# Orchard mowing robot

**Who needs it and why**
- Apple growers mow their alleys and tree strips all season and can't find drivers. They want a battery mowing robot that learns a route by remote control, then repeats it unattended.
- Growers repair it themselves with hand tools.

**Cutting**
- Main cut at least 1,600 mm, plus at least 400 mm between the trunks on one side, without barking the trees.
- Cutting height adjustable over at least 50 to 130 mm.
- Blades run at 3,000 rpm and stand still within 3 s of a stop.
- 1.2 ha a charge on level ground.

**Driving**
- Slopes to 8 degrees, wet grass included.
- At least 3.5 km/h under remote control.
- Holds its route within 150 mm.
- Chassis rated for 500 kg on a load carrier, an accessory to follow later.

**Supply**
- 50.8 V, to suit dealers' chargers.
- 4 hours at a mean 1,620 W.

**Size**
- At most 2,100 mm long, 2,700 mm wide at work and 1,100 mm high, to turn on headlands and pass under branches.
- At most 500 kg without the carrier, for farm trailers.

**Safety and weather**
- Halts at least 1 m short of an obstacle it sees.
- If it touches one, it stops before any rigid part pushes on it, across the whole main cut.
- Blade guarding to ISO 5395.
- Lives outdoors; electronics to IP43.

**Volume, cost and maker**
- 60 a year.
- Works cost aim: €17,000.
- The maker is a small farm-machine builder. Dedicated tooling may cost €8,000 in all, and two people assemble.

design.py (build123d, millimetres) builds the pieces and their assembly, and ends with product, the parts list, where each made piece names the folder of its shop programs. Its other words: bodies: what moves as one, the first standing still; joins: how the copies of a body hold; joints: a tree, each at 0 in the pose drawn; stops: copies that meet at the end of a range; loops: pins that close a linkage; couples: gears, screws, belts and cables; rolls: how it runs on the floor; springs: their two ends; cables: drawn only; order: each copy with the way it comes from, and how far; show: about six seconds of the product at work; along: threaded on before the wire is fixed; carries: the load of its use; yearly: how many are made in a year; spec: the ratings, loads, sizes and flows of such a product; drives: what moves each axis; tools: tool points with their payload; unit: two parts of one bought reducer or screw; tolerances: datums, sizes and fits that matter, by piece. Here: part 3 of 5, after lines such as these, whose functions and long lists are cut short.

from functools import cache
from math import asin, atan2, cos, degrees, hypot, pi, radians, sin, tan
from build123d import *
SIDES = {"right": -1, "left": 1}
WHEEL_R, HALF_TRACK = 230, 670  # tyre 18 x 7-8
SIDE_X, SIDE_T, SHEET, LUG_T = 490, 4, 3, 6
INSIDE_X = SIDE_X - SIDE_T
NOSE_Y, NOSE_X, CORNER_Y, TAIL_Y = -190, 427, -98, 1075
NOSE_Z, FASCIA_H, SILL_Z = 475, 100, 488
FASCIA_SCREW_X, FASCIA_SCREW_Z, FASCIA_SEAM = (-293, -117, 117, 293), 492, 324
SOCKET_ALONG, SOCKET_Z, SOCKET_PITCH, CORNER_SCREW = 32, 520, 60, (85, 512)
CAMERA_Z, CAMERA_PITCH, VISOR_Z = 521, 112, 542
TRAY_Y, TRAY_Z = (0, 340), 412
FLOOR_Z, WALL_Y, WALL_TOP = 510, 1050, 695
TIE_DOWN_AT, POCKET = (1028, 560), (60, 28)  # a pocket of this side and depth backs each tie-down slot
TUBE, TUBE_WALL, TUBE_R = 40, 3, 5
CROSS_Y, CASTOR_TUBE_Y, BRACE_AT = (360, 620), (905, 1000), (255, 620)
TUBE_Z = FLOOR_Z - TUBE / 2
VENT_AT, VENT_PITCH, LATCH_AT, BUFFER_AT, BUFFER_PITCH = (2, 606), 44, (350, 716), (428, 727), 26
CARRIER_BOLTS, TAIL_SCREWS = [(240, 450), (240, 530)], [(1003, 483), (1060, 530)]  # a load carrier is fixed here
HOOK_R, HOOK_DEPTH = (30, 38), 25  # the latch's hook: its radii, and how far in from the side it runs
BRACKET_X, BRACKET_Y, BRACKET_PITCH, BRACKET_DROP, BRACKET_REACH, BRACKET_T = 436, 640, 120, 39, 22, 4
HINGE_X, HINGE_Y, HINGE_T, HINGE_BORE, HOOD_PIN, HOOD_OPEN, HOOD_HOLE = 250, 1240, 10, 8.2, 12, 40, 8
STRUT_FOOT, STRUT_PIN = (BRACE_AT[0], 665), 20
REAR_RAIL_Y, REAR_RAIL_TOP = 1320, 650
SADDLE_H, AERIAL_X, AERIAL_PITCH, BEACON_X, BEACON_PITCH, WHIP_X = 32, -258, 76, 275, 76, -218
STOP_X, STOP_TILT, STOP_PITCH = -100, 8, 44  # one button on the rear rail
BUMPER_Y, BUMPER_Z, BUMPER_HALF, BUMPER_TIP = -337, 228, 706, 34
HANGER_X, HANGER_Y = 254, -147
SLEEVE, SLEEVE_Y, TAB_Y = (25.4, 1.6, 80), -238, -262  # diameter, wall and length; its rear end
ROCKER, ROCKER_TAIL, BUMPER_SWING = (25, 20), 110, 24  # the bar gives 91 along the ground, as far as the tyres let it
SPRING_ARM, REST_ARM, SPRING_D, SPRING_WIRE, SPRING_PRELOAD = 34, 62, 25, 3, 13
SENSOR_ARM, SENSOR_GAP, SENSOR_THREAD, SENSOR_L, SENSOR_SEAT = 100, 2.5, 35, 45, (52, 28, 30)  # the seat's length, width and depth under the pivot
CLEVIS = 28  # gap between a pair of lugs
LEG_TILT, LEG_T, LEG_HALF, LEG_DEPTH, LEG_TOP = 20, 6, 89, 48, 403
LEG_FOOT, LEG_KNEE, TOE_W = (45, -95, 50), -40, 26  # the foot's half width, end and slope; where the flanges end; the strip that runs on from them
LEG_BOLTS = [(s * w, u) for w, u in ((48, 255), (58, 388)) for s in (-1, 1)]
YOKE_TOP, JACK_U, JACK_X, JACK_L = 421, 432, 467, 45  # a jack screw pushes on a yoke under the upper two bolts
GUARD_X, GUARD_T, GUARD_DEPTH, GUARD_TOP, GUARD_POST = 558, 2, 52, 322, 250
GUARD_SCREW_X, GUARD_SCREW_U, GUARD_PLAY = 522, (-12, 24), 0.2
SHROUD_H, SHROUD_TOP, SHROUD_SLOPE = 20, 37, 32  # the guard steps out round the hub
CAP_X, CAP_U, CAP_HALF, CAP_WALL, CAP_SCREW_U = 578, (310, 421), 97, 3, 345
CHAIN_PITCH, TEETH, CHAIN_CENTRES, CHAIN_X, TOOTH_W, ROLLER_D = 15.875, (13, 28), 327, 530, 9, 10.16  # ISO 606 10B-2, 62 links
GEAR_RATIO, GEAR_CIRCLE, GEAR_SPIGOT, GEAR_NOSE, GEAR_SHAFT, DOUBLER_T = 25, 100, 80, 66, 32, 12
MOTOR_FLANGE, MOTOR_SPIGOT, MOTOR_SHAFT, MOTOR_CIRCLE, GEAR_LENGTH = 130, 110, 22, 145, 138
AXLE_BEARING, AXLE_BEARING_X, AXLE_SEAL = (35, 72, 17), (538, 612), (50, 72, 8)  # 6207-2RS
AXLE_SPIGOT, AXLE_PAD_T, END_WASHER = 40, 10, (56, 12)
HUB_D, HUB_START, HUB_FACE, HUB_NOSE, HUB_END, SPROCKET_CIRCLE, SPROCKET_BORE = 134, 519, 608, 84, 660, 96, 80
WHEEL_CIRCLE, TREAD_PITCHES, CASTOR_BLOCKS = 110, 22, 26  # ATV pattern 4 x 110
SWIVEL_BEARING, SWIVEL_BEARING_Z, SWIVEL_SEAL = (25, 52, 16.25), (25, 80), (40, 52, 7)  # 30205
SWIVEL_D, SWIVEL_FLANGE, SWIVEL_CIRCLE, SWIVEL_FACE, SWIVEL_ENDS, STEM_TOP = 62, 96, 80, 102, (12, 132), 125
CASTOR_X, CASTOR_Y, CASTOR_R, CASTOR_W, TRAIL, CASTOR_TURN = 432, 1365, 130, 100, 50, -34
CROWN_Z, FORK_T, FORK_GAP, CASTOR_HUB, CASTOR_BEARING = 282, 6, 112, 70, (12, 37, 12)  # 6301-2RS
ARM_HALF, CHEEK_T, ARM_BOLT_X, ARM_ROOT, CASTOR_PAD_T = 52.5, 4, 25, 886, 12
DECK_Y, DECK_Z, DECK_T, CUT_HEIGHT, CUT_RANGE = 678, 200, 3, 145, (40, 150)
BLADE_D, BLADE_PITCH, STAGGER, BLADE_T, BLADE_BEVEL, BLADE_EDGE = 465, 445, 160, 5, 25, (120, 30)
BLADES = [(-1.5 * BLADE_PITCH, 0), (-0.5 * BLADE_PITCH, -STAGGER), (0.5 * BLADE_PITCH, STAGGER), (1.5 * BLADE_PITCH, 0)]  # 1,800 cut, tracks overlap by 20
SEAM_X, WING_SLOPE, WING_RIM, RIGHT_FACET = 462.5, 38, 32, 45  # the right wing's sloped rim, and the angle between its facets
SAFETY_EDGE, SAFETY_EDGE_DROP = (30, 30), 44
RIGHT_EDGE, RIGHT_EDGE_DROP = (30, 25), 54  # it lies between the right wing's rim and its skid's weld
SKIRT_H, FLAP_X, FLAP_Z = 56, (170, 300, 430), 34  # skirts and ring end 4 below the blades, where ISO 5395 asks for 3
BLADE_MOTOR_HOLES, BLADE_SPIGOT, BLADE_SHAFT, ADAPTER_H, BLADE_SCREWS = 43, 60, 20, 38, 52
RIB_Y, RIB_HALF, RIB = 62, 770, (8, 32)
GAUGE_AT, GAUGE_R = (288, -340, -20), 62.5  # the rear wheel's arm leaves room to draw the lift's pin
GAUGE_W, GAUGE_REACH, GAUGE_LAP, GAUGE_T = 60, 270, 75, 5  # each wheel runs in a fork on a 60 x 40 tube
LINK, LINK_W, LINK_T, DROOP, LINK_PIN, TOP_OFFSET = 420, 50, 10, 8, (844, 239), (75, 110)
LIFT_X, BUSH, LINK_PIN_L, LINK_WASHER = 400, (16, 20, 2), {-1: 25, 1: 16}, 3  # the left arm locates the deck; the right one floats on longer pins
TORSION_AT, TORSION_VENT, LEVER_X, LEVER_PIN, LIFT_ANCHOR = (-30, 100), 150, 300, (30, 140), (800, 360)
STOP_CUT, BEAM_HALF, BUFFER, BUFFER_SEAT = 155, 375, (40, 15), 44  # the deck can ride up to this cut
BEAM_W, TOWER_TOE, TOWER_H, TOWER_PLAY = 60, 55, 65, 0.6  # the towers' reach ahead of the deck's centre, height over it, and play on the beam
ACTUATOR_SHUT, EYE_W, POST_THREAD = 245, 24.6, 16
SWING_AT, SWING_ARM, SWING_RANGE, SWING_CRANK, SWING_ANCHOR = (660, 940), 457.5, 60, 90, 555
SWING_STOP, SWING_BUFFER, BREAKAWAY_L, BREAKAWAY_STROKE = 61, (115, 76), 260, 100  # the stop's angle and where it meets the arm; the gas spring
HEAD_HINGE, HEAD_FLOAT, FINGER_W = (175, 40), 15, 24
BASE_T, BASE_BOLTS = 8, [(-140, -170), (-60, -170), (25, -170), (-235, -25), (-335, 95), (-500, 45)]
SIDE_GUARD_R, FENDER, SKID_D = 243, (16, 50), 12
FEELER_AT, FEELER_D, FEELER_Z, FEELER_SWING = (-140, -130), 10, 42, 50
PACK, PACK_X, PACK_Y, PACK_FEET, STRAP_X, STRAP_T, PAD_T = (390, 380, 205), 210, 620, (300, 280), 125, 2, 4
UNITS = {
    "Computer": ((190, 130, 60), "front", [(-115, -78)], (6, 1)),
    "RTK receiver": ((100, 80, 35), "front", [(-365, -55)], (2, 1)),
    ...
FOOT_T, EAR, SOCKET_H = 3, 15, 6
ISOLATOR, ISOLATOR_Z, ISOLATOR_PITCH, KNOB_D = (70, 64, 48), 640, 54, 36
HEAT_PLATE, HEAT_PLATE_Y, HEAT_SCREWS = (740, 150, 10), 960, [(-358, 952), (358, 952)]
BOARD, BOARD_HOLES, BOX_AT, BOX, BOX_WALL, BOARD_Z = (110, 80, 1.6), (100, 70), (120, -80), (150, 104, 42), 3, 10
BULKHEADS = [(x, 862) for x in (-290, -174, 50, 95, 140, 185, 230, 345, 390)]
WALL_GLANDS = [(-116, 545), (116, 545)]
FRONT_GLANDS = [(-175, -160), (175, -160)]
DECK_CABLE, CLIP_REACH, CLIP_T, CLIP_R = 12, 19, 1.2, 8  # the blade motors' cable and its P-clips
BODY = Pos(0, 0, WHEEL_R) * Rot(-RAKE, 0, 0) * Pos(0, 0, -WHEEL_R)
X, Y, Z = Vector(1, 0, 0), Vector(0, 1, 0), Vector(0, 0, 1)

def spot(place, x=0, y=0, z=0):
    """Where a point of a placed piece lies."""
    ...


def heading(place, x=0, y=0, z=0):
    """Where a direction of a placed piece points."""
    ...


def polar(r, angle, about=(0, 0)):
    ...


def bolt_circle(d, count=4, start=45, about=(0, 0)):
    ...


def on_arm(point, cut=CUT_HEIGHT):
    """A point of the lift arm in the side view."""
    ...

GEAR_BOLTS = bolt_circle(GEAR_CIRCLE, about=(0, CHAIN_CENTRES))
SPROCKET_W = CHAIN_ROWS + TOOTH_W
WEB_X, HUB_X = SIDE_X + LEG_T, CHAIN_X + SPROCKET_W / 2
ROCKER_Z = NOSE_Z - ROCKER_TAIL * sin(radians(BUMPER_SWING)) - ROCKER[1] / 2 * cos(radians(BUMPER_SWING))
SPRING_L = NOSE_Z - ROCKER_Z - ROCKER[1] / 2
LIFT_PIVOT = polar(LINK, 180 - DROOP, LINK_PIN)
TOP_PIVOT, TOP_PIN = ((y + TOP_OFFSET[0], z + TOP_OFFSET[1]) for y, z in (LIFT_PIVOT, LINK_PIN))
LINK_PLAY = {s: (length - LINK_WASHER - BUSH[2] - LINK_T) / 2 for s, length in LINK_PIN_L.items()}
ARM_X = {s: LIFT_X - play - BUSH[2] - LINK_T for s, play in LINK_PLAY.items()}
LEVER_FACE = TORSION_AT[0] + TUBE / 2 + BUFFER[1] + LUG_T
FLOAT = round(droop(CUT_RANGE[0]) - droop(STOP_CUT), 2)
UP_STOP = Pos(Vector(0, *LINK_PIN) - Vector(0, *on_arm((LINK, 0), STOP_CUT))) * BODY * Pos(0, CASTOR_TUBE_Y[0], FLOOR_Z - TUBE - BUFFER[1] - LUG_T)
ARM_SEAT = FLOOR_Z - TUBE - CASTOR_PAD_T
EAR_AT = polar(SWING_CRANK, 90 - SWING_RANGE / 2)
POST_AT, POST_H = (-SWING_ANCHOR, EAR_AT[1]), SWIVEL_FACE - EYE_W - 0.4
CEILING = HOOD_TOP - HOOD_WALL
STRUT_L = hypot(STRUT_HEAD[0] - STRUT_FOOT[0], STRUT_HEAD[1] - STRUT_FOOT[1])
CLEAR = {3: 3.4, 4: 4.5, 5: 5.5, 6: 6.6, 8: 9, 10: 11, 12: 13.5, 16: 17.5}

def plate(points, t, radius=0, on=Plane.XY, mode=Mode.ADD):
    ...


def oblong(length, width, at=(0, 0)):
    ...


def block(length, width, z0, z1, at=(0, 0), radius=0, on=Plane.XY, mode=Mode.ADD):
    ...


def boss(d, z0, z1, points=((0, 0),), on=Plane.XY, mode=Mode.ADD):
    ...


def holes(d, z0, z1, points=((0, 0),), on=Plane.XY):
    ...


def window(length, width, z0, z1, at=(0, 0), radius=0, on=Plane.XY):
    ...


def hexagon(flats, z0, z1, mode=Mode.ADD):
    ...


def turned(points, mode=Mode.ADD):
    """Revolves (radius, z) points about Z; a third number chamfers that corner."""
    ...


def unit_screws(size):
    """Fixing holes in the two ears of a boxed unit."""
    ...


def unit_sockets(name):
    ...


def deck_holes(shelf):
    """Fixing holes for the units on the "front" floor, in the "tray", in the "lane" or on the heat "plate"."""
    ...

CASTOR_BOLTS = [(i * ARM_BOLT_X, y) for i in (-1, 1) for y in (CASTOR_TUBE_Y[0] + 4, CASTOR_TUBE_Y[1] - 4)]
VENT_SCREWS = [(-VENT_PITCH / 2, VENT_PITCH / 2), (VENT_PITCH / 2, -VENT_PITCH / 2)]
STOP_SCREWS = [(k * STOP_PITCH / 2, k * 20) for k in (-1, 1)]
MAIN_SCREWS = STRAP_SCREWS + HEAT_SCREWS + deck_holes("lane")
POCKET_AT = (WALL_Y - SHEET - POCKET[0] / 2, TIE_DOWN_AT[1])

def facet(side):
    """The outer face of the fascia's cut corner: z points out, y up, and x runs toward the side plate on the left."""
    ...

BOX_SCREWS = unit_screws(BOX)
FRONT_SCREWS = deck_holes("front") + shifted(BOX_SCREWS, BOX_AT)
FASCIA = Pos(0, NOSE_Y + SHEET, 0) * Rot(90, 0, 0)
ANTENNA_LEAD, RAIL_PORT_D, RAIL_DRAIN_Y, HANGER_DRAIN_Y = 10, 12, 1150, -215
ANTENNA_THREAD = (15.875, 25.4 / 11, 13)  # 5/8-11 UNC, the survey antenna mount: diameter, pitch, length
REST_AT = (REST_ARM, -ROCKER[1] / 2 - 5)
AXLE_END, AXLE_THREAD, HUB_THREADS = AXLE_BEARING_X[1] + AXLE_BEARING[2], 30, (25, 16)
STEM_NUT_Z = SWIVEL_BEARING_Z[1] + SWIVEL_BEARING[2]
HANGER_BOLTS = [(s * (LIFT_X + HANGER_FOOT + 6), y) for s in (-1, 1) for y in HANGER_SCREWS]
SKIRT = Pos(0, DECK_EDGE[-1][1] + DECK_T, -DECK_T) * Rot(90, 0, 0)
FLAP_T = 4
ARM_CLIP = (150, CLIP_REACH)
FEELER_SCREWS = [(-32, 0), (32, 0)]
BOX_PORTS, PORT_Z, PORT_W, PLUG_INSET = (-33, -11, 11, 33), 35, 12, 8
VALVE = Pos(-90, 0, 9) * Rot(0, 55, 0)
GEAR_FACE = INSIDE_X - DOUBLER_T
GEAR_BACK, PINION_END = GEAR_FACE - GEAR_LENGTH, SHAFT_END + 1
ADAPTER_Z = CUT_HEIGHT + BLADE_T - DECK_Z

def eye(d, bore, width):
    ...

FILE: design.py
@cache
def make_top_link():
    with BuildPart() as part:
        turned([(0, 12), (8, 12), (8, 80), (13, 80, 2), (13, LINK - 80, 2), (8, LINK - 80), (8, LINK - 12), (0, LINK - 12)])
        hexagon(24, LINK - 80, LINK - 72)  # lock nut
        ends = [(0, 0), (0, LINK)]
        boss(38, 0.5 - CLEVIS / 2, CLEVIS / 2 - 0.5, ends, Plane.YZ)
        holes(16.1, -CLEVIS / 2, CLEVIS / 2, ends, Plane.YZ)
    return part.part


@cache
def make_strut():
    with BuildPart() as part:
        boss(9, 0, 24)
        eye(18, 8.05, STRUT_PIN - 1)
        boss(18, 24, STRUT_L - 24)
        holes(8.1, 28, STRUT_L)
    return part.part


@cache
def make_strut_rod():
    with BuildPart() as part:
        boss(8, 34 - STRUT_L, 0)
        eye(18, 8.05, STRUT_PIN - 1)
    return part.part


@cache
def make_latch():
    with BuildPart() as part:
        boss(22, -SIDE_T, 6)
        boss(30, 2.2 - HOOK_DEPTH, -SIDE_T)
        holes(14.1, -HOOK_DEPTH, 6)
    return part.part


@cache
def make_latch_cam():
    inner, outer = HOOK_R
    with BuildSketch(Plane.XY.offset(-HOOK_DEPTH - 2)) as hook:  # its tip tapers, to draw the hood down on its seals
        with BuildLine():
            Polyline(polar(inner, 122), polar(8, 60), polar(8, 220), polar(outer, 145))
            RadiusArc(polar(outer, 145), polar(outer, 66), outer)
            Polyline(polar(outer, 66), polar(outer - 3, 66), polar(inner, 82))
            RadiusArc(polar(inner, 82), polar(inner, 122), -inner)
        make_face()
        Circle(12)
    with BuildPart() as part:
        extrude(hook.sketch, 4, dir=Z)
        boss(14, -HOOK_DEPTH, 6)
        window(9, 2.5, 2, 6)
    return part.part


@cache
def make_left_latch_cam():
    cam = make_latch_cam()
    with BuildPart() as part:  # its hook is put on the other way round
        add(cam)
        mirror(about=Plane.YZ, mode=Mode.REPLACE)
    return part.part


@cache
def make_latch_bezel():
    with BuildPart() as part:
        block(54, 40, 0, 6, radius=4)
        holes(22, 0, 6)
    return part.part


@cache
def make_hood_buffer():
    with BuildPart() as part:
        block(50, CEILING - BUFFER_AT[1] + 12, 0, 20, (0, (CEILING - BUFFER_AT[1] - 12) / 2), 4)
        window(50, 30, 15, 20, (0, CEILING - BUFFER_AT[1] - 7))  # room for the seal
        holes(6, 0, 20, [(k * BUFFER_PITCH / 2, 0) for k in (-1, 1)])
    return part.part


@cache
def make_vent():
    with BuildPart() as part:
        block(56, 56, 0, 4, radius=4)
        for y in (-12, -4, 4, 12):
            window(32, 4, 0, 4, (0, y))
        holes(CLEAR[4], 0, 4, oblong(VENT_PITCH, VENT_PITCH))
    return part.part


@cache
def make_guard_post():
    length = GUARD_X - GUARD_T - WEB_X
    with BuildPart() as part:
        hexagon(13, 0, length)
        boss(6, -8, 0)
        holes(6, length - 14, length)
    return part.part

def panel_socket():
    block(29.4, 29.4, -SHEET, 3, radius=2.5)
    block(28, 72, -SHEET - 6, -SHEET, radius=4)
    block(26, 30, -32, -SHEET - 6)
    holes(5, -SHEET - 6, -SHEET, [(0, k * SOCKET_PITCH / 2) for k in (-1, 1)])


@cache
def make_charge_socket():
    with BuildPart() as part:
        panel_socket()
        holes(8, -14, 3, [(-6.5, 0), (6.5, 0)])
    return part.part


@cache
def make_key_switch():
    with BuildPart() as part:
        panel_socket()
        boss(18, 3, 8)
        window(2, 10, 0, 8)
    return part.part


@cache
def make_camera():
    with BuildPart() as part:
        block(128, 28, -26, 0, radius=6)
        boss(14, 0, 2, [(-36, 0), (0, 0), (36, 0)])
        holes(4, -10, 0, [(k * CAMERA_PITCH / 2, 0) for k in (-1, 1)])
    return part.part


@cache
def make_aerial():
    with BuildPart() as part:
        turned([(0, -10), (6, -10), (6, 0), (12, 0), (12, 12, 2), (10, 12), (9.5, 136, 2), (0, 136)])
    return part.part


@cache
def make_whip():
    with BuildPart() as part:
        turned([(0, -10), (6, -10), (6, 0), (10, 0), (10, 10, 2), (4, 14), (3.5, 70), (2.5, 74), (2.5, 250, 1), (0, 250)])
    return part.part


@cache
def make_gnss_antenna():
    with BuildPart() as part:
        with BuildSketch(Plane.XZ):
            with BuildLine():
                Polyline((0, 46), (0, 0), (17, 0), (22, 12), (68, 21), (73, 24), (73, 29))
                Spline((73, 29), (48, 41), (0, 46), tangents=((-1, 1), (-1, 0)))
            make_face()
        revolve(axis=Axis.Z)
        turned([(72, 26), (74, 26), (74, 27), (72, 27)], Mode.SUBTRACT)  # seam between dome and base
        holes(ANTENNA_THREAD[0], 0, 22)
    return part.part


@cache
def make_beacon():
    with BuildPart() as part:
        turned([(0, 0), (57, 0), (57, 8), (52, 8), (52, 14), (0, 14)])
        boss(44, 14, 88)  # lamp column, with five rings of LEDs
        for z in range(32, 88, 12):
            boss(52, z, z + 6)
        holes(5, 0, 10, [(0, k * BEACON_PITCH / 2) for k in (-1, 1)])
    return part.part


@cache
def make_beacon_lens():
    with BuildPart() as part:
        turned([(57, 8), (57, 20, 1.5), (55, 20), (55, 104, 4), (0, 106), (0, 103), (52, 101, 3), (52, 8)])
    return part.part


@cache
def make_stop_box():
    with BuildPart() as part:
        block(68, 56, 0, 48, radius=8)
        boss(12, -7, 0)  # cable entry
        holes(22.3, 20, 48)  # IEC 60947 22 mm panel hole
        holes(5, 0, 10, STOP_SCREWS)
    return part.part


@cache
def make_stop_button():
    with BuildPart() as part:
        turned([(0, 20), (11.15, 20), (11.15, 48), (14, 48), (14, 62), (20, 62), (20, 76, 5), (0, 76)])
    return part.part


@cache
def make_bumper_switch():
    with BuildPart() as part:  # its face is at the origin
        boss(12, 0, SENSOR_THREAD)
        boss(10.5, SENSOR_THREAD, SENSOR_L)
    return part.part


@cache
def make_feeler_sensor():
    with BuildPart() as part:
        block(80, 36, 0, FOOT_T, radius=6)
        boss(48, FOOT_T, 30)
        holes(12.1, 6, 30)
        holes(CLEAR[6], 0, FOOT_T, FEELER_SCREWS)
    return part.part


@cache
def make_feeler_hub():
    with BuildPart() as part:
        boss(12, 6.2, 31)
        boss(26, 30.2, FEELER_Z + 14)
        holes(FEELER_D, -13, 13, [(0, FEELER_Z)], Plane.XZ)
        holes(6, FEELER_Z, FEELER_Z + 14)
    return part.part


@cache
def make_pack():
    length, width, height = PACK
    with BuildPart() as part:
        block(length, width, 0, height, radius=6)
        plate([(-60, height), (-52, height), (-52, height + 18), (52, height + 18), (52, height), (60, height), (60, height + 26, 10), (-60, height + 26, 10)], 12, on=Plane.XZ.offset(-6))  # handle
        block(70, 20, 130, 180, (0, width / 2 + 10), 3)  # socket
        boss(20, -SHEET, 0, oblong(*PACK_FEET))
    return part.part


@cache
def boxed_unit(name):
    length, width, height = size = UNITS[name][0]
    with BuildPart() as part:
        block(length + 2 * EAR, width, 0, FOOT_T, radius=3)
        block(length, width, FOOT_T, height, radius=3)
        if name in ("Computer", "Traction controller", "Converter", "Brake resistor"):
            for k in range(-3, 4):
                window(6, width / 2, height - 10, height, (k * length / 9, width / 4))  # cooling fins
        boss(16, height, height + SOCKET_H, unit_sockets(name))
        holes(CLEAR[6], 0, FOOT_T, unit_screws(size))
    return part.part


@cache
def make_isolator():
    with BuildPart() as part:
        block(*ISOLATOR[:2], -ISOLATOR[2], 0, radius=5)
        boss(KNOB_D, 0, 12)
        block(12, KNOB_D - 4, 12, 30, radius=4)
        holes(5, -10, 0, [(k * ISOLATOR_PITCH / 2, 0) for k in (-1, 1)])
    return part.part


@cache
def make_cable_bush():
    r = RAIL_PORT_D / 2
    with BuildPart() as part:
        turned([(3.5, -7), (r - 0.8, -7), (r + 0.7, -5.1), (r + 0.1, -5.1), (r + 0.1, 0), (r + 2, 0), (r + 2, 2, 0.8), (3.5, 2)])
    return part.part


@cache
def make_box_grommet():
    half = BOX[2] - PORT_Z
    with BuildPart() as part:
        block(PORT_W, BOX_WALL, -half, half)
        for s in (-1, 1):
            block(PORT_W + 4, 1.5, -half - 2, half, (0, s * (BOX_WALL + 1.5) / 2))
        holes(5, -BOX_WALL, BOX_WALL, on=Plane.XZ)
    return part.part


@cache
def set_screw(d, length):
    with BuildPart() as part:  # ISO 4026
        turned([(0, -length), (d / 2, -length, 1), (d / 2, 0), (0, 0)])
        hexagon(d / 2, -d / 2, 0, Mode.SUBTRACT)
    return part.part


# Where each copy sits, what it moves with, how it is joined, and when it goes in

AT, PLACE, BODIES, JOINS, JOINTS, ORDER = {}, {}, {"frame": []}, [], [], []
FLIP, HALF_TURN = Rot(180, 0, 0), Rot(0, 0, 180)
UP, AFT = heading(BODY, z=1), heading(BODY, y=1)
NUTTED = [("Cap", 8, 22), ("Cap", 10, JACK_L), ("Cap", 12, 140), ("Button", 8, 20)]  # these have lock nuts
PATCHED = [("Button", 6, 16), ("Cap", 5, 10)]  # these touch ASA, ABS, PC or rubber, which liquid thread lock attacks


def fit(name, body, *places):
    """Adds copies of a piece to a body, and gives their names."""
    first = len(AT.setdefault(name, [])) + 1
    copies = [f"{name}-{first + k}" for k in range(len(places))]
    AT[name] += places
    PLACE.update(zip(copies, places))
    BODIES.setdefault(body, []).extend(copies)
    return copies


def join(kind, these, those):
    JOINS.extend([a, b, kind] for a in these for b in those)


def joint(name, on, moves, at, axis, kind="hinge", **words):
    JOINTS.append({"name": name, "type": kind, "on": on, "moves": moves, "at": at, "axis": axis, **words})


def put(copies, way=None, travel=250):
    return [{"put": copies, **({"from": way, "travel": travel} if way else {})}]


def axial(copies, travel=80, further=()):
    """Steps that bring copies in along their own z, those that point alike together; further is their way out of a closed room."""
    ways = {}
    for copy in copies:
        ways.setdefault(tuple(round(v, 4) + 0 for v in heading(PLACE[copy], z=1)), []).append(copy)
    return [{"put": alike, **({"path": [Vector(way) * travel, *further]} if further else {"from": way, "travel": travel})} for way, alike in ways.items()]


def aside(name, steps, way=None, travel=250, path=None):
    """Builds a group on the bench, and brings it in."""
    return [{"group": name, "steps": steps}, *([{"put": ["@" + name], "path": path}] if path else put(["@" + name], way, travel))]


def screws(size, body, places, travel=12):
    """Fits screws and gives their steps. size: ("Cap" or "Button", diameter, length)."""
    lock = "" if size in NUTTED else ", nylon patch" if size in PATCHED else ", thread lock"
    return axial(fit("{} screw M{}x{}".format(*size) + lock, body, *places), size[2] + travel)


def bolts(size, body, places, grip, travel=30):
    return screws(size, body, places) + axial(fit(f"Lock nut M{size[1]}", body, *[at * Pos(0, 0, -grip) * FLIP for at in places]), travel)


def clipped(size, body, places, grip, travel=30):
    """Bolts that also hold a cable clip."""
    return axial(fit("Cable clip", body, *places), 20) + bolts(size, body, [at * Pos(0, 0, CLIP_T) for at in places], grip + CLIP_T, travel)


def clinched(sheet, body, places):
    """Steps that press nuts into a sheet's far face, before the sheet goes in."""
    nuts = fit("Clinch nut M6", body, *[at * FLIP for at in places])
    join("press", sheet, nuts)
    return put(sheet) + axial(nuts, 8)


def on_plastic(body, places):
    """Screws that bear on plastic through a wide washer."""
    return axial(fit("Wide washer M6", body, *places), 15) + screws(("Button", 6, 16), body, [at * Pos(0, 0, 1.6) for at in places])


def pattern(place, points, z=0):
    return [place * Pos(x, y, z) for x, y in points]


def upright(side, x, t, at=(0, 0)):
    """A plate of the side view that fills x to x + t from the centre plane."""
    return Pos(x if side > 0 else -x - t, *at) * Location(Plane.YZ)


def outward(side, x, at):
    """z points away from the centre plane, y up."""
    return Location(Plane((side * x, *at), (0, side, 0), (side, 0, 0)))


def between(a, b, across):
    return Location(Plane(a, across, b - a))


def bearing(name, inner, outer, place):
    return fit(name + " inner ring", inner, place) + fit(name + " outer ring", outer, place)


def clevis_pin(body, place, name="Clevis pin", thread=8, further=()):
    """A shoulder screw through two lugs, centred on place."""
    half = CLEVIS / 2 + LUG_T
    return axial(fit(name, body, place * Pos(0, 0, half)), 65, further) + axial(fit(f"Lock nut M{thread}", body, place * Pos(0, 0, -half) * FLIP), 25, further)


# The welded body
side_plates = fit("Side plate", "frame", *[BODY * upright(s, INSIDE_X, SIDE_T) for s in (-1, 1)])
LEGS = {s: BODY * Pos(0, 0, WHEEL_R) * Rot(-LEG_TILT, 0, 0) * outward(s, 0, (0, 0)) for s in (-1, 1)}
doublers = fit("Gear doubler", "frame", *[BODY * upright(s, GEAR_FACE, DOUBLER_T) for s in (-1, 1)])
JACKS = {s: leg * Pos(0, JACK_U, JACK_X) * Rot(90, 0, 0) * Rot(0, 180, 0) for s, leg in LEGS.items()}
jack_lugs = fit("Jack lug", "frame", *JACKS.values())
corner_plates = fit("Corner plate", "frame", *[BODY * upright(s, SIDE_X, SIDE_T, (CASTOR_TUBE_Y[0], TUBE_Z)) for s in (-1, 1)])
cross_tubes = fit("Cross tube", "frame", *[BODY * Pos(0, *at) * Location(Plane.YZ) for at in [*((y, TUBE_Z) for y in CROSS_Y), BRACE_AT]])
castor_tubes = fit("Cross tube", "frame", *[BODY * Pos(0, y, TUBE_Z) * Location(Plane.YZ) for y in CASTOR_TUBE_Y])
castor_pads = fit("Castor pad", "frame", *[BODY * Pos(s * CASTOR_X, 0, ARM_SEAT) for s in (-1, 1)])
tray = fit("Motor tray", "frame", BODY * Pos(0, 0, TRAY_Z))
front_floor = fit("Front floor", "frame", BODY * Pos(0, 0, NOSE_Z))
main_floor = fit("Main floor", "frame", BODY * Pos(0, 0, FLOOR_Z))
lift_hangers = fit("Lift hanger", "frame", *[upright(s, LIFT_X, LUG_T) for s in (-1, 1)])
top_lugs = fit("Top link lug", "frame", *[upright(s, CLEVIS / 2, LUG_T) for s in (-1, 1)])
anchor_lugs = fit("Anchor lug", "frame", *[Pos(LEVER_X, 0, 0) * upright(s, CLEVIS / 2, LUG_T) for s in (-1, 1)])
bumper_lugs = fit("Bumper lug", "frame", *[BODY * Pos(s * HANGER_X, 0, 0) * upright(k, CLEVIS / 2, LUG_T, (HANGER_Y, ROCKER_Z)) for s in (-1, 1) for k in (-1, 1)])
switch_seats = fit("Switch seat", "frame", *[BODY * Pos(s * HANGER_X, HANGER_Y + SENSOR_ARM, ROCKER_Z - SENSOR_SEAT[2]) * FLIP for s in (-1, 1)])
pockets = fit("Tie-down pocket", "frame", *[BODY * outward(s, INSIDE_X - POCKET[1], POCKET_AT) * FLIP * Rot(0, 0, 135 + 45 * s) for s in (-1, 1)])
strut_lugs = fit("Strut lug", "frame", *[BODY * upright(s, BRACKET_X, LUG_T, STRUT_FOOT) for s in (-1, 1)])
hinge_arms = fit("Hinge arm", "frame", *[BODY * upright(s, HINGE_X - (HOOD_PIN + HINGE_T) / 2, HINGE_T) for s in (-1, 1)])
rear_rail = fit("Rear rail", "frame", BODY)
WHIP_SEAT = BODY * Pos(WHIP_X, REAR_RAIL_Y, REAR_RAIL_TOP + SADDLE_H)
STOP_SEAT = BODY * Pos(STOP_X, REAR_RAIL_Y, REAR_RAIL_TOP) * Rot(-90 - STOP_TILT, 0, 0) * Pos(0, 0, SADDLE_H)
rear_saddles = fit("Rear saddle", "frame", *[at * Pos(0, 0, -SHEET) for at in (WHIP_SEAT, STOP_SEAT)])
for k in (0, 1):
    join("weld", [side_plates[k]], [doublers[k], corner_plates[k], castor_pads[k]])
    join("weld", [jack_lugs[k]], [doublers[k], side_plates[k]])
    join("weld", [switch_seats[k]], bumper_lugs[2 * k:2 * k + 2])
    join("weld", [pockets[k]], [side_plates[k], *main_floor])
join("weld", side_plates, cross_tubes + castor_tubes + tray + front_floor + main_floor)
join("weld", main_floor, cross_tubes[:2] + castor_tubes + lift_hangers + top_lugs + anchor_lugs + hinge_arms)
join("weld", tray, front_floor)
join("weld", cross_tubes[:2], lift_hangers + top_lugs)
join("weld", cross_tubes[1:2] + castor_tubes[:1], anchor_lugs)
join("weld", cross_tubes[2:], strut_lugs)
join("weld", castor_tubes, castor_pads)
join("weld", front_floor, bumper_lugs)
join("weld", castor_tubes[1:], hinge_arms + rear_rail)
join("weld", rear_rail, rear_saddles)
ORDER += put(side_plates[:1]) + put(doublers[:1], X) + put(corner_plates[:1], -X) + put(cross_tubes + castor_tubes, X)
ORDER += aside("left side", put(side_plates[1:]) + put(doublers[1:], -X) + put(corner_plates[1:], X), X)
PANEL = BODY * FASCIA
FASCIA_SEATS = pattern(PANEL, [(x, FASCIA_SCREW_Z) for x in FASCIA_SCREW_X], SHEET) + [BODY * facet(s) * Pos(s * CORNER_SCREW[0], CORNER_SCREW[1], 0) for s in (-1, 1)]
fascia, visor = fit("Fascia", "frame", PANEL), fit("Visor", "frame", BODY * Pos(0, NOSE_Y, VISOR_Z))
fascia_corners = [fit(f"{half} fascia corner", "frame", PANEL)[0] for half in ("Right", "Left")]
join("weld", fascia, visor + fascia_corners)
for side_plate, corner in zip(side_plates, fascia_corners):  # the side plates take a pull on the front rail
    join("weld", [side_plate], [corner])
ORDER += aside("tray", clinched(tray, "frame", pattern(BODY, deck_holes("tray"), TRAY_Z)), -UP)
ORDER += aside("front floor", clinched(front_floor, "frame", pattern(BODY, FRONT_SCREWS, NOSE_Z) + [at * Pos(0, 0, -2 * SHEET) for at in FASCIA_SEATS]), -AFT, 300)
ORDER += aside("main floor", clinched(main_floor, "frame", pattern(BODY, MAIN_SCREWS, FLOOR_Z)), UP, 300)
ORDER += aside("fascia", put(fascia) + put(fascia_corners, -AFT) + put(visor, -AFT), -AFT)
ORDER += put(lift_hangers + castor_pads, -UP)
for lug in top_lugs + anchor_lugs + bumper_lugs:
    ORDER += put([lug], -UP)
ORDER += axial(switch_seats) + axial(pockets) + axial(jack_lugs) + put(strut_lugs, UP) + put(hinge_arms, AFT) + put(rear_rail, AFT) + axial(rear_saddles)
GLAND_SEATS = pattern(BODY, FRONT_GLANDS, NOSE_Z) + [BODY * Pos(x, WALL_Y, z) * Rot(90, 0, 0) for x, z in WALL_GLANDS]
for name, seats in (("Bulkhead connector", pattern(BODY, BULKHEADS, FLOOR_Z)), ("Cable gland M20", GLAND_SEATS)):
    ORDER += axial(fit(name, "frame", *[at * FLIP for at in seats]), 35) + axial(fit("Gland nut M20", "frame", *[at * Pos(0, 0, SHEET) for at in seats]), 30)

# Legs, gearmotors, chains and wheels
for name, s in SIDES.items():
    leg, wheel, pinion, rotor = LEGS[s], f"{name} wheel", f"{name} pinion", f"{name} rotor"
    top, out = leg * Pos(0, CHAIN_CENTRES, 0), X * s
    vent = BODY * outward(s, SIDE_X, VENT_AT)
    ORDER += axial(fit("Vent", "frame", vent), 15) + screws(("Button", 4, 10), "frame", pattern(vent, [(s * x, y) for x, y in VENT_SCREWS], 4))
    channel, pad = fit("Leg", "frame", leg * Pos(0, 0, SIDE_X)), fit("Axle pad", "frame", leg * Pos(0, 0, WEB_X))
    nuts = fit("Weld nut M12", "frame", *pattern(leg, LEG_BOLTS[2:], WEB_X))
    toe = fit("Leg toe", "frame", leg * Pos(0, LEG_FOOT[1], SIDE_X + TOE_W / 2) * Rot(-90, 0, 0))
    join("weld", channel, pad + nuts + toe)
    inside = [at * FLIP for at in pattern(leg, LEG_BOLTS, GEAR_FACE)]
    ORDER += aside(f"{name} leg", put(channel) + axial(pad + nuts) + put(toe, heading(leg, y=-1)), out) + put(fit("Leg yoke", "frame", leg * Pos(0, 0, GEAR_FACE - DOUBLER_T)), -out, 40)
    ORDER += axial(fit("Washer M12", "frame", *inside[:2]), 20) + screws(("Cap", 12, 35), "frame", [at * Pos(0, 0, 2.5) for at in inside[:2]])
    ORDER += screws(("Cap", 12, 45), "frame", [at * Pos(0, 0, DOUBLER_T) for at in inside[2:]]) + axial(fit("Jam nut M10", "frame", JACKS[s] * Pos(0, 0, DOUBLER_T)), 20)
    ORDER += screws(("Cap", 10, JACK_L), "frame", [JACKS[s] * Pos(0, 0, YOKE_TOP + JACK_L - JACK_U)])
    ORDER += screws(("Cap", 12, 25), "frame", [BODY * outward(s, SIDE_X, at) for at in CARRIER_BOLTS]) + screws(("Button", 8, 10), "frame", [BODY * outward(s, SIDE_X, at) for at in TAIL_SCREWS])
    ORDER += axial(fit("Stub axle", "frame", leg)) + axial(fit("End washer", "frame", leg * Pos(0, 0, SIDE_X) * FLIP))
    ORDER += screws(("Cap", 16, 40), "frame", [leg * Pos(0, 0, SIDE_X - END_WASHER[1]) * FLIP])

    gearbox = fit("Gearbox", "frame", top) + fit("Gearbox input", rotor, top) + fit("Gearbox output", pinion, top)
    motor = fit("Drive motor", "frame", top) + fit("Drive motor rotor", rotor, top)
    flange_screws = screws(("Cap", 8, 25), "frame", [at * FLIP for at in pattern(top, bolt_circle(MOTOR_CIRCLE), GEAR_BACK - 12)])
    ORDER += aside(f"{name} gearmotor", put(gearbox) + put(motor, -out, 60) + flange_screws, path=[-out * 100, UP * 350])
    ORDER += screws(("Cap", 10, 35), "frame", pattern(leg, GEAR_BOLTS, SIDE_X))
    ORDER += axial(fit("Pinion", pinion, top)) + axial(fit("Pinion washer", pinion, top * Pos(0, 0, PINION_END))) + screws(("Cap", 10, 25), pinion, [top * Pos(0, 0, PINION_END + LUG_T)])

    hub, seal = fit("Hub", wheel, leg), fit("Hub seal", wheel, leg * Pos(0, 0, HUB_START + 5))
    inner, outer = (bearing("Axle bearing", "frame", wheel, leg * Pos(0, 0, x)) for x in AXLE_BEARING_X)
    spacer = fit("Axle spacer", "frame", leg * Pos(0, 0, AXLE_BEARING_X[0] + AXLE_BEARING[2]))
    steps = put(hub) + put(outer, out, 60) + put(spacer, -out, 100) + put(inner, -out, 50) + put(seal, -out, 30) + put(fit("Chain wheel", wheel, leg), -out, 40)
    steps += screws(("Cap", 8, 40), wheel, [at * FLIP for at in pattern(leg, bolt_circle(SPROCKET_CIRCLE, 6, 0), HUB_X - SPROCKET_W)])
    ORDER += aside(f"{name} hub", steps, out, 150) + axial(fit("End washer", "frame", leg * Pos(0, 0, AXLE_END)))
    ORDER += screws(("Cap", 16, 40), "frame", [leg * Pos(0, 0, AXLE_END + END_WASHER[1])])
    cap = fit("Hub cap", wheel, leg * Pos(0, 0, HUB_END))
    join("press", hub, [inner[1], outer[1], *seal, *cap])
    ORDER += axial(cap) + [{"put": fit("Chain", "frame", leg), "in_place": "opened"}]

    guard, shroud = fit("Chain guard", "frame", leg * Pos(0, 0, GUARD_X - GUARD_T)), fit("Hub shroud", "frame", leg * Pos(0, 0, GUARD_X + SHROUD_H - GUARD_T))
    join("weld", guard, shroud)
    ORDER += axial(fit("Guard post", "frame", leg * Pos(0, GUARD_POST, WEB_X))) + aside(f"{name} chain guard", put(guard) + axial(shroud), out, 180)
    flank = lambda k, w, u: leg * Pos(k * w, u, GUARD_SCREW_X) * Rot(0, k * 90, 0)
    skin = LEG_HALF + GUARD_PLAY + GUARD_T
    ORDER += axial(fit("Guard tab", "frame", flank(-s, skin, sum(GUARD_SCREW_U) / 2)))
    ORDER += screws(("Button", 6, 10), "frame", [leg * Pos(0, GUARD_POST, GUARD_X), *(flank(k, skin + GUARD_T * (k == -s), u) for k in (-1, 1) for u in GUARD_SCREW_U)])
    ORDER += axial(fit("Leg cap", "frame", leg), 120) + on_plastic("frame", [flank(k, CAP_HALF, CAP_SCREW_U) for k in (-1, 1)])

    centre = leg * Pos(0, 0, HALF_TRACK)
    ORDER += put(fit("Rim", wheel, centre) + fit("Tyre", wheel, centre) + fit("Valve", wheel, centre * VALVE), out) + screws(("Cap", 12, 25), wheel, pattern(leg, bolt_circle(WHEEL_CIRCLE), HUB_FACE + 4))
    joint(wheel, "frame", wheel, spot(leg, z=sum(AXLE_BEARING_X) / 2), X)
    joint(pinion, "frame", pinion, spot(top, z=GEAR_FACE), X)
    joint(rotor, "frame", rotor, spot(top, z=GEAR_BACK - 100), X)


def cartridge(place, stem_body, housing_body):
    """A swivel's housing with its bearings and seal; then its screws; then the nut and cap that finish it."""
    housing, seal = fit("Swivel housing", housing_body, place), fit("Swivel seal", housing_body, place * Pos(0, 0, SWIVEL_ENDS[0] + 1))
    lower, upper = (bearing("Swivel bearing", stem_body, housing_body, place * at) for at in (Pos(0, 0, SWIVEL_BEARING_Z[0] + SWIVEL_BEARING[2]) * FLIP, Pos(0, 0, SWIVEL_BEARING_Z[1])))
    cap = fit("Swivel cap", housing_body, place * Pos(0, 0, SWIVEL_ENDS[1]))
    join("press", housing, [lower[1], upper[1], *seal, *cap])
    filled = put(housing) + put(lower, -Z, 50) + put(upper, Z, 70) + put(seal, -Z, 30)
    fixed = screws(("Cap", 8, 16), housing_body, pattern(place, bolt_circle(SWIVEL_CIRCLE), SWIVEL_FACE + LUG_T))
    locked = axial(fit("Washer M20", stem_body, place * Pos(0, 0, STEM_NUT_Z)), 50) + axial(fit("Lock nut M20", stem_body, place * Pos(0, 0, STEM_NUT_Z + 3)), 50) + axial(cap, 30)
    return filled, fixed, locked


# Castors
for name, s in SIDES.items():
    swivel, wheel, post = f"{name} castor", f"{name} castor wheel", Pos(s * CASTOR_X, CASTOR_Y, CROWN_Z)
    arm = fit("Castor arm", "frame", post * Pos(0, 0, SWIVEL_FACE))
    cheeks = fit("Castor cheek", "frame", *[Pos(s * CASTOR_X, 0, 0) * upright(k, ARM_HALF - CHEEK_T, CHEEK_T) for k in (-1, 1)])
    join("weld", arm, cheeks)
    filled, fixed, locked = cartridge(post, swivel, "frame")
    ORDER += aside(f"{name} castor arm", put(arm) + put(cheeks, -Z) + aside(f"{name} swivel", filled, -Z, 150) + fixed, -UP)
    ORDER += screws(("Cap", 10, 16), "frame", [at * FLIP for at in pattern(BODY * Pos(s * CASTOR_X, 0, 0), CASTOR_BOLTS, ARM_SEAT - LUG_T)], 80)

    crown = post * Rot(0, 0, CASTOR_TURN)
    axle = crown * Pos(0, TRAIL, CASTOR_R - CROWN_Z) * Rot(0, 90, 0)
    across = heading(axle, z=1)
    fork, stem = [fit(f"{half} fork half", swivel, crown * Pos(0, 0, -FORK_T))[0] for half in ("Right", "Left")], fit("Swivel stem", swivel, post)
    join("weld", fork, stem)
    join("weld", fork[:1], fork[1:])
    rim_and_tyre = fit("Castor rim", wheel, axle) + fit("Castor tyre", wheel, axle)
    near, far = (bearing("Castor bearing", swivel, wheel, axle * Pos(0, 0, z)) for z in (-CASTOR_HUB / 2, CASTOR_HUB / 2 - CASTOR_BEARING[2]))
    join("press", rim_and_tyre[:1], [near[1], far[1]])
    steps = put(rim_and_tyre) + put(near, -across, 50) + put(fit("Inner spacer", swivel, axle * Pos(0, 0, CASTOR_BEARING[2] - CASTOR_HUB / 2)), across, 100) + put(far, across, 50)
    steps += axial(fit("Outer spacer", swivel, *[axle * turn * Pos(0, 0, CASTOR_HUB / 2) for turn in (Pos(), FLIP)]), 40)
    grip = FORK_GAP + 2 * FORK_T
    ORDER += aside(swivel, put(fork[:1]) + put(fork[1:], across) + axial(stem) + aside(wheel, steps, -Z, 200) + bolts(("Cap", 12, 140), swivel, [axle * Pos(0, 0, grip / 2)], grip), -Z, 200) + locked
    joint(swivel, "frame", swivel, spot(post, z=60), Z)
    joint(wheel, swivel, wheel, axle.position, across)

# Lift: two trailing arms on a torsion tube and the top link hang the deck as a parallelogram, whose link lines stay 117 to 130 apart
LOOPS = []


def bushed(plate_copy, body, faces, play):
    """Presses bushes into a link; each face is that of the lug that the link hangs on, with z toward the link."""
    bushes = fit("Link bush", body, *[face * Pos(0, 0, play) for face in faces])
    join("press", plate_copy, bushes)
    return put(bushes, heading(faces[0], z=-1), 30)


def link_pin(body, face, t, side=1, further=()):
    """A shoulder screw that stands on its lug; the nut gets 25 N m, which the shoulder bears."""
    head = face * Pos(0, 0, LINK_PIN_L[side])
    steps = axial(fit("Washer M16", body, head * Pos(0, 0, -LINK_WASHER)), 20, further) + axial(fit("Link pin" if side > 0 else "Long link pin", body, head), LINK_PIN_L[side] + 20, further)
    return steps + axial(fit("Nut M12, thread lock", body, face * Pos(0, 0, -t) * FLIP), 30)


def actuator(name, on, foot, head, across, drive, lengths, resting):
    """A screw actuator from its pin to its rod's end; its slide is the driven axis, whose range the driver keeps by the potentiometer."""
    seat, length = between(foot, head, across), (head - foot).length
    case, rod = name.lower(), name.lower() + " rod"
    joint(case, on, case, foot, across)
    joint(drive, case, rod, head, (head - foot).normalized(), "slide", range=[round(v - length, 2) + 0 for v in lengths], after={resting: 0})
    return fit(name, case, seat) + fit(name + " rod", rod, seat * Pos(0, 0, length))


def lift_length(cut):
    return (Vector(*on_arm(LEVER_PIN, cut)) - Vector(*LIFT_ANCHOR)).length


arm_lug = lambda s, at: outward(s, LIFT_X, at) * FLIP
ARM = Pos(0, *LIFT_PIVOT) * Location(Plane.YZ) * Rot(0, 0, -DROOP)  # z is across the robot
arms = fit("Lift link", "lift arms", ARM * Pos(0, 0, -ARM_X[-1] - LINK_T), ARM * Pos(0, 0, ARM_X[1]))
torsion = fit("Torsion tube", "lift arms", ARM * Pos(*TORSION_AT, (ARM_X[1] - ARM_X[-1]) / 2))
cranks = fit("Lift crank", "lift arms", *[ARM * Pos(0, 0, LEVER_X + z) for z in (0.5 - CLEVIS / 2, CLEVIS / 2 - 0.5 - LUG_T)])
join("weld", torsion, arms + cranks)
steps = put(torsion) + put(cranks, -Z) + put(arms[:1], -X) + put(arms[1:], X)
for arm, s in zip(arms, (-1, 1)):
    steps += bushed([arm], "lift arms", [arm_lug(s, at) for at in (LIFT_PIVOT, LINK_PIN)], LINK_PLAY[s])
ORDER += aside("lift arms", steps, -Z) + [step for s in (-1, 1) for step in link_pin("frame", arm_lug(s, LIFT_PIVOT), LUG_T, s)]

LEVER_SEAT = ARM * Pos(LEVER_FACE, TORSION_AT[1], LEVER_X) * Rot(0, -90, 0)
levers = fit("Lift lever", "lift lever", *[ARM * Pos(0, 0, LEVER_X + z) for z in (-CLEVIS / 2 - LUG_T, CLEVIS / 2)])
seat, lift_buffer = fit("Buffer seat", "lift lever", LEVER_SEAT), fit("Buffer", "lift lever", LEVER_SEAT * Pos(0, 0, LUG_T))
join("weld", seat, levers)
ORDER += aside("lift lever", put(seat) + put(levers, heading(ARM, x=1)) + axial(lift_buffer, 30), path=[Y * 90, -Z * 250])
lever_pin = lambda at: Pos(LEVER_X, 0, 0) * outward(-1, 0, at)
ROD_PIN = Vector(LEVER_X, *on_arm(LEVER_PIN))
ORDER += clevis_pin("lift lever", lever_pin(LIFT_PIVOT))
ORDER += put(actuator("Lift actuator", "frame", Vector(LEVER_X, *LIFT_ANCHOR), ROD_PIN, -X, "deck lift", map(lift_length, CUT_RANGE), "deck float"), -Z)
ORDER += clevis_pin("frame", lever_pin(LIFT_ANCHOR)) + clevis_pin("lift lever", lever_pin(on_arm(LEVER_PIN)))
LIFT_RANGE = JOINTS[-1]["range"]
joint("lift lever", "lift actuator rod", "lift lever", ROD_PIN, X)
joint("deck float", "lift lever", "lift arms", (LEVER_X, *LIFT_PIVOT), X, range=[0, FLOAT], after={"deck lift": LIFT_RANGE[0]})
joint("deck", "lift arms", "deck", (0, *LINK_PIN), X)
joint("top link", "frame", "top link", (0, *TOP_PIVOT), X)
LOOPS += [{"between": ["lift arms", "frame"], "at": (0, *LIFT_PIVOT), "axis": X}, {"between": ["top link", "deck"], "at": (0, *TOP_PIN), "axis": X}]


def cutter(place, on, name, angle):
    """A motor on a deck, with its adapter and blade."""
    turned_to = place * Rot(0, 0, angle)
    under = turned_to * Pos(0, 0, ADAPTER_Z - BLADE_T)
    kind = "Side motor" if on == "side head" else "Blade motor"
    steps = put(fit(kind, on, place) + fit(kind + " rotor", name, turned_to), Z)
    steps += bolts(("Cap", 8, 22), on, pattern(place, oblong(2 * BLADE_MOTOR_HOLES, 2 * BLADE_MOTOR_HOLES), 8), 8 + DECK_T)
    steps += put(fit("Blade adapter", name, turned_to * Pos(0, 0, ADAPTER_Z)), -Z) + put(fit("Blade", name, under), -Z)
    steps += screws(("Cap", 8, 16), name, [at * FLIP for at in pattern(under, bolt_circle(BLADE_SCREWS, 2, 0))])
    steps += axial(fit("Wide washer M10", name, under * FLIP)) + screws(("Cap", 10, 25), name, [under * Pos(0, 0, -2.5) * FLIP])
    joint(name, on, name, spot(place, z=30), -Z)
    return steps


# Deck
DECK = Pos(0, DECK_Y, DECK_Z)
ENDS = {"front": DECK, "rear": DECK * HALF_TURN}
deck_plate = fit("Deck plate", "deck", DECK * Pos(0, 0, -DECK_T))
RIGHT_WING, LEFT_WING = DECK * Pos(*BLADES[0], 0) * HALF_TURN, DECK * Pos(*BLADES[3], 0)
wings = fit("Right wing", "deck", RIGHT_WING * Pos(0, 0, -DECK_T)) + fit("Left wing", "deck", LEFT_WING * Pos(0, 0, -DECK_T))
wing_skid, safety_edge = fit("Wing skid", "deck", LEFT_WING * Pos(0, 0, -DECK_T - SKIRT_H - SKID_D / 2)), fit("Safety edge", "deck", LEFT_WING * Pos(0, 0, -SAFETY_EDGE_DROP))
right_skid, right_edge = fit("Right wing skid", "deck", RIGHT_WING * Pos(0, 0, -DECK_T - SKIRT_H - SKID_D / 2)), fit("Right safety edge", "deck", RIGHT_WING * Pos(0, 0, -RIGHT_EDGE_DROP))
wing_end = fit("Wing end", "deck", DECK * Pos(-SEAM_X, 0, 0) * Location(Plane.YZ))
skirts = fit("Deck skirt", "deck", *[end * SKIRT for end in ENDS.values()])

gauge_arms = fit("Gauge arm", "deck", *[end * Pos(GAUGE_AT[0], -(GAUGE_REACH + BEAM_W / 2) / 2, TUBE / 2) * Rot(90, 0, 0) for end in ENDS.values()])
gauge_cheeks = fit("Gauge cheek", "deck", *[end * Pos(GAUGE_AT[0], 0, 0) * upright(k, GAUGE_W / 2, GAUGE_T) for end in ENDS.values() for k in (-1, 1)])
beam = fit("Deck beam", "deck", DECK * Pos(0, 0, TUBE / 2) * Location(Plane.YZ))
towers = fit("Deck tower", "deck", *[upright(s, CLEVIS / 2, LUG_T) for s in (-1, 1)])
seat, up_buffer = fit("Buffer seat", "deck", UP_STOP), fit("Buffer", "deck", UP_STOP * Pos(0, 0, LUG_T))
ribs = fit("Deck rib", "deck", *[end * Location(Plane((0, RIB_Y, -DECK_T), Z, Y)) for end in ENDS.values()])
join("weld", deck_plate, wings + skirts + gauge_arms + beam + towers + ribs)
join("weld", beam, gauge_arms + towers)
join("weld", gauge_arms[:1], gauge_cheeks[:2])
join("weld", gauge_arms[1:], gauge_cheeks[2:])
join("weld", seat, towers)
join("weld", wings, ribs)
join("weld", wings[1:], wing_skid)
join("glue", wings[1:], safety_edge)
join("weld", wings[:1], skirts[:1] + wing_end + right_skid)
join("weld", skirts[1:], wing_end)
join("glue", wings[:1], right_edge)
FLAP_SCREWS = [(x, -FLAP_Z) for x in FLAP_X]
steps = put(deck_plate)
for skirt, (name, end) in zip(skirts, ENDS.items()):
    steps += aside(f"{name} skirt", clinched([skirt], "deck", pattern(end * SKIRT, FLAP_SCREWS)), -Z)
steps += put(wings, Z) + put(ribs + wing_skid + right_skid + wing_end, -Z) + put(beam, Z) + put(gauge_arms + towers, Z) + put(gauge_cheeks, Z) + axial(seat) + axial(up_buffer, 30)
steps += put(safety_edge, (1, -1, 0), 60) + put(right_edge, (-1, -1, 0), 60)
steps += put(fit("Top link", "top link", between(Vector(0, *TOP_PIVOT), Vector(0, *TOP_PIN), X)), -Y, 600) + clevis_pin("deck", outward(1, 0, TOP_PIN), "Top link pin", 12)
steps += axial(fit("Deck hanger", "deck", *[end * Pos(LIFT_X, 0, 0) for end in ENDS.values()]))
WING_CLIPS = [p for p in HANGER_BOLTS if p[1] > 0]
steps += bolts(("Cap", 8, 20), "deck", pattern(DECK, [p for p in HANGER_BOLTS if p not in WING_CLIPS], LUG_T), LUG_T + DECK_T)
steps += clipped(("Cap", 8, 20), "deck", [DECK * Pos(x, y, LUG_T) * Rot(0, 0, 180 * (x < 0)) for x, y in WING_CLIPS], LUG_T + DECK_T)
for name, end in ENDS.items():
    face, wheel = end * SKIRT * Pos(0, 0, DECK_T), f"{name} gauge wheel"
    steps += axial(fit("Debris flap", "deck", face), 20) + axial(fit("Flap strip", "deck", face * Pos(0, 0, FLAP_T)), 20)
    steps += screws(("Button", 6, 16), "deck", pattern(face, FLAP_SCREWS, FLAP_T + 2))
    axle = end * outward(1, GAUGE_AT[0], GAUGE_AT[1:])
    head, tail = (axle * turn * Pos(0, 0, GAUGE_W / 2 + GAUGE_T) for turn in (Pos(), FLIP))
    steps += put(fit("Gauge wheel", wheel, axle), -Z, 120) + axial(fit("Gauge pin", "deck", head), 100)
    steps += axial(fit("Washer M12", "deck", tail), 30) + axial(fit("Lock nut M12", "deck", tail * Pos(0, 0, 2.5)), 30)
    joint(wheel, "deck", wheel, axle.position, X)
MOTOR_SEATS = [DECK * Pos(*at, 0) * Rot(0, 0, gland) for at, gland in zip(BLADES, (90, 0, 180, 180))]
for k, (seat, angle) in enumerate(zip(MOTOR_SEATS, (-17, 20, 40, 20))):
    steps += cutter(seat, "deck", f"blade {k + 1}", angle)

# Side cutter: its base comes off the deck with six bolts
SWING = Pos(*SWING_AT, DECK_Z + BASE_T)
SIDE_SEAT = Pos(SWING_AT[0] + SWING_ARM, SWING_AT[1], DECK_Z)
STOP_POST = SWING * Rot(0, 0, SWING_STOP) * Pos(SWING_BUFFER[0], ARM_HALF + BUFFER[1] + LUG_T, 0)
base, stem, post = fit("Swing base", "deck", SWING * Pos(0, 0, -BASE_T)), fit("Swivel stem", "deck", SWING), fit("Actuator post", "deck", SWING * Pos(*POST_AT, 0))
stop_post, gusset = fit("Stop post", "deck", STOP_POST * Rot(90, 0, 0)), fit("Stop gusset", "deck", STOP_POST * Pos(-LUG_T / 2, 0, 0) * Location(Plane.YZ))
swing_buffer = fit("Buffer", "deck", STOP_POST * Rot(90, 0, 0) * Pos(0, SWING_BUFFER[1], LUG_T))
join("weld", base, stem + post + stop_post + gusset)
join("weld", stop_post, gusset)
steps += aside("swing base", put(base) + axial(stem + post) + put(stop_post, Z) + put(gusset, Z) + axial(swing_buffer, 20), Z)
BASE_CLIP = SWING * Pos(*BASE_BOLTS[3], 0) * Rot(0, 0, -90)
steps += bolts(("Cap", 8, 22), "deck", pattern(SWING, BASE_BOLTS[:3] + BASE_BOLTS[4:]), BASE_T + DECK_T) + clipped(("Cap", 8, 22), "deck", [BASE_CLIP], BASE_T + DECK_T)

# A gas spring on the actuator's rod gives way to a trunk that comes faster than the arm folds, at 70 to 100 N on the fender
EYE_Z = SWIVEL_FACE - EYE_W / 2 - 0.2
reach = lambda swing: (Vector(*polar(SWING_CRANK, 90 - SWING_RANGE / 2 + swing)) - Vector(*POST_AT)).length - BREAKAWAY_L
foot, ear = (spot(SWING, *at, EYE_Z) for at in (POST_AT, EAR_AT))
rod_end = between(ear - X * BREAKAWAY_L, ear, Z)
steps += put(actuator("Swing actuator", "deck", foot, rod_end.position, Z, "side swing", (reach(SWING_RANGE), reach(0)), "breakaway"), Z)
SWING_STROKE, GIVE = JOINTS[-1]["range"], round(reach(SWING_STOP) - reach(0), 2)
breakaway = fit("Breakaway spring", "swing actuator rod", rod_end) + fit("Breakaway spring rod", "breakaway rod", rod_end * Pos(0, 0, BREAKAWAY_L))
steps += axial(fit("Eye pin, thread lock", "deck", SWING * Pos(*POST_AT, SWIVEL_FACE)), 45) + put(breakaway, X, 15)
joint("breakaway", "swing actuator rod", "breakaway rod", ear, X, "slide", range=[GIVE, 0], after={"side swing": 0}, holds_by=breakaway)
LOOPS.append({"between": ["breakaway rod", "side arm"], "at": ear, "axis": Z})
ORDER += aside("deck", steps, -Z, 300) + [step for s in (-1, 1) for step in link_pin("deck", arm_lug(s, LINK_PIN), LUG_T, s, [Z * 20, Y * 290, -Z * 300])]
ORDER += clevis_pin("frame", outward(1, 0, TOP_PIVOT), "Top link pin", 12, [-Z * 90, -Y * 900])

guard, guard_ring = fit("Side guard", "side head", SIDE_SEAT * Pos(0, 0, -DECK_T)), fit("Guard ring", "side head", SIDE_SEAT * Pos(0, 0, -DECK_T - SKIRT_H) * HALF_TURN)
skid, fender = fit("Skid", "side head", SIDE_SEAT * Pos(0, 0, -DECK_T - SKIRT_H - SKID_D / 2) * HALF_TURN), fit("Fender", "side head", SIDE_SEAT * Pos(0, 0, -DECK_T) * HALF_TURN)
HEAD_Y, HEAD_LUGS = ARM_HALF + LINK_PLAY[1] + BUSH[2], [SWING * Pos(HEAD_HINGE[0], s * ARM_HALF, HEAD_HINGE[1]) * Rot(-s * 90, 0, 0) for s in (-1, 1)]
head_cheeks = fit("Head cheek", "side head", *[SWING * Pos(0, y, 0) * Rot(90, 0, 0) for y in (-HEAD_Y, HEAD_Y + LINK_T)])
join("weld", guard, guard_ring + head_cheeks)
join("weld", guard_ring, skid)
join("glue", guard_ring, fender)
FEELER_SEAT, ARM_CLIP_SEAT = SIDE_SEAT * Pos(*FEELER_AT, 0), SWING * Pos(*ARM_CLIP, SWIVEL_FACE + LUG_T) * Rot(0, 0, -90)
steps = clinched(guard, "side head", pattern(FEELER_SEAT, FEELER_SCREWS, -DECK_T)) + put(guard_ring, -Z) + put(skid, -Z) + put(head_cheeks, Z) + [{"put": fender, "in_place": "wound"}]
for cheek, lug in zip(head_cheeks, HEAD_LUGS):
    steps += bushed([cheek], "side head", [lug], LINK_PLAY[1])
steps += cutter(SIDE_SEAT * HALF_TURN, "side head", "side blade", 40)
steps += put(fit("Feeler sensor", "side head", FEELER_SEAT) + fit("Feeler hub", "feeler", FEELER_SEAT), Z) + screws(("Cap", 6, 12), "side head", pattern(FEELER_SEAT, FEELER_SCREWS, FOOT_T))
steps += put(fit("Feeler", "feeler", FEELER_SEAT * Pos(0, 0, FEELER_Z)), -Y, 60) + axial(fit("Set screw M6x8, thread lock", "feeler", FEELER_SEAT * Pos(0, 0, FEELER_Z + FEELER_D / 2 + 8)), 20)
arm = fit("Swing arm", "side arm", SWING * Pos(0, 0, SWIVEL_FACE))
cheeks = fit("Swing cheek", "side arm", *[SWING * Pos(0, y, 0) * Rot(90, 0, 0) for y in (ARM_HALF, CHEEK_T - ARM_HALF)])
join("weld", cheeks, arm)
filled, fixed, locked = cartridge(SWING, "deck", "side arm")
steps += aside("side arm", put(arm) + put(cheeks, -Z) + aside("side swivel", filled, -Z, 150) + fixed + clipped(("Cap", 8, 20), "side arm", [ARM_CLIP_SEAT], LUG_T, 20), Z)
ORDER += aside("side cutter", steps + [step for lug in HEAD_LUGS for step in link_pin("side arm", lug, CHEEK_T)], Z, 300) + locked
ORDER += axial(fit("Eye pin, thread lock", "side arm", SWING * Pos(*EAR_AT, POST_H) * FLIP), 45) + axial(fit("Jam nut M8", "side arm", SWING * Pos(*EAR_AT, SWIVEL_FACE + LUG_T)), 15)
joint("side arm", "deck", "side arm", spot(SWING, z=60), Z)
joint("side float", "side arm", "side head", spot(SWING, HEAD_HINGE[0], 0, HEAD_HINGE[1]), -Y, range=[0, HEAD_FLOAT])
joint("feeler", "side head", "feeler", spot(FEELER_SEAT, z=20), Z, range=[0, FEELER_SWING], holds_by=["Feeler sensor-1", "Feeler hub-1"])  # the sensor's own spring returns it; pushed in, it lies over the guard

# Bumper
bar = fit("Bumper bar", "bumper", BODY * Pos(0, BUMPER_Y, BUMPER_Z))
steps, after, SPRINGS = put(bar), [], []
for name, s in SIDES.items():
    pivot = BODY * Pos(s * HANGER_X, HANGER_Y, ROCKER_Z)
    hanger_tube, rocker = fit("Bumper hanger", "bumper", BODY * Pos(s * HANGER_X, 0, 0)), fit("Rocker", "bumper", pivot * Rot(-90, 0, 0))
    sleeve = fit("Bumper sleeve", "bumper", BODY * Pos(s * HANGER_X, SLEEVE_Y, BUMPER_Z) * Rot(90, 0, 0))
    tab = fit("Bumper tab", "bumper", BODY * Pos(s * HANGER_X, TAB_Y, BUMPER_Z - SLEEVE[0] / 2 - SHEET))
    join("weld", hanger_tube, bar + rocker + sleeve)
    join("weld", sleeve, tab)
    steps += aside(f"{name} hanger", put(hanger_tube) + axial(sleeve, 110) + put(tab, -UP) + put(rocker, UP), AFT)
    seat = pivot * Pos(0, SPRING_ARM, ROCKER[1] / 2)
    spring = fit("Bumper spring", "bumper", seat)
    steps += screws(("Cap", 10, 20), "bumper", [seat]) + axial(spring)
    ORDER += bolts(("Cap", 10, 20), "frame", [seat * Pos(0, 0, SPRING_L) * FLIP], SHEET)
    SPRINGS.append({"copy": spring[0], "from": ["bumper", seat.position], "to": ["frame", spot(seat, z=SPRING_L)]})
    inboard = lambda y, z: pivot * Pos(0, y, z) * Rot(0, -s * 90, 0)
    if s > 0:  # shims locate the bumper at one rocker; the other floats
        after += put(fit("Shim", "frame", *[inboard(0, 0) * turn * Pos(0, 0, CLEVIS / 2 - 1) for turn in (Pos(), FLIP)]), -UP, 50)
    after += clevis_pin("frame", inboard(0, 0)) + clevis_pin("frame", inboard(*REST_AT))
    under = lambda depth: pivot * Pos(0, SENSOR_ARM, -depth) * FLIP
    after += axial(fit("Bumper switch", "frame", under(ROCKER[1] / 2 + SENSOR_GAP)), 40) + axial(fit("Switch nut", "frame", under(SENSOR_SEAT[2] + LUG_T)), 40)
    end = fit("Tube plug", "bumper", BODY * Pos(0, BUMPER_Y, BUMPER_Z) * Location(Plane((s * (BUMPER_HALF + BUMPER_TIP), BUMPER_TIP, 0), z_dir=(s, 1, 0))))
    join("press", bar, end)
    after += axial(end, 15)
ORDER += aside("bumper", steps, path=[-UP * 12, -AFT * 30, -UP * 100]) + after
joint("bumper", "frame", "bumper", spot(BODY, 0, HANGER_Y, ROCKER_Z), X, range=[0, BUMPER_SWING])

# Electrics
SHELF = {"front": NOSE_Z + SHEET, "tray": TRAY_Z + SHEET, "lane": FLOOR_Z + SHEET, "plate": FLOOR_Z + SHEET + HEAT_PLATE[2]}
ORDER += axial(fit("Heat plate", "frame", BODY * Pos(0, 0, FLOOR_Z + SHEET)), 300) + screws(("Cap", 6, 20), "frame", pattern(BODY, HEAT_SCREWS, SHELF["plate"]))
for name, (size, shelf, spots, grid) in UNITS.items():
    seats = [at * Rot(0, 0, 90 * (shelf == "lane")) for at in pattern(BODY, spots, SHELF[shelf])]
    under_brace = abs(spots[0][1] - BRACE_AT[0]) < (size[1] + TUBE) / 2
    ORDER += [{"put": fit(name, "frame", *seats), "path": [UP * 102, AFT * 160, UP * 250] if under_brace else [UP * 100]}]
    ORDER += screws(("Cap", 6, 12), "frame", [at for seat in seats for at in pattern(seat, unit_screws(size), FOOT_T)])
ISOLATOR_SEAT = BODY * Pos(0, WALL_Y - SHEET, ISOLATOR_Z) * Rot(-90, 0, 0)
ORDER += put(fit("Isolator", "frame", ISOLATOR_SEAT), -AFT, 60) + screws(("Button", 5, 8), "frame", pattern(ISOLATOR_SEAT, [(k * ISOLATOR_PITCH / 2, 0) for k in (-1, 1)], SHEET))
BOX_SEAT = BODY * Pos(*BOX_AT, SHELF["front"])
ORDER += axial(fit("Board box", "frame", BOX_SEAT)) + screws(("Cap", 6, 12), "frame", pattern(BOX_SEAT, BOX_SCREWS, FOOT_T))
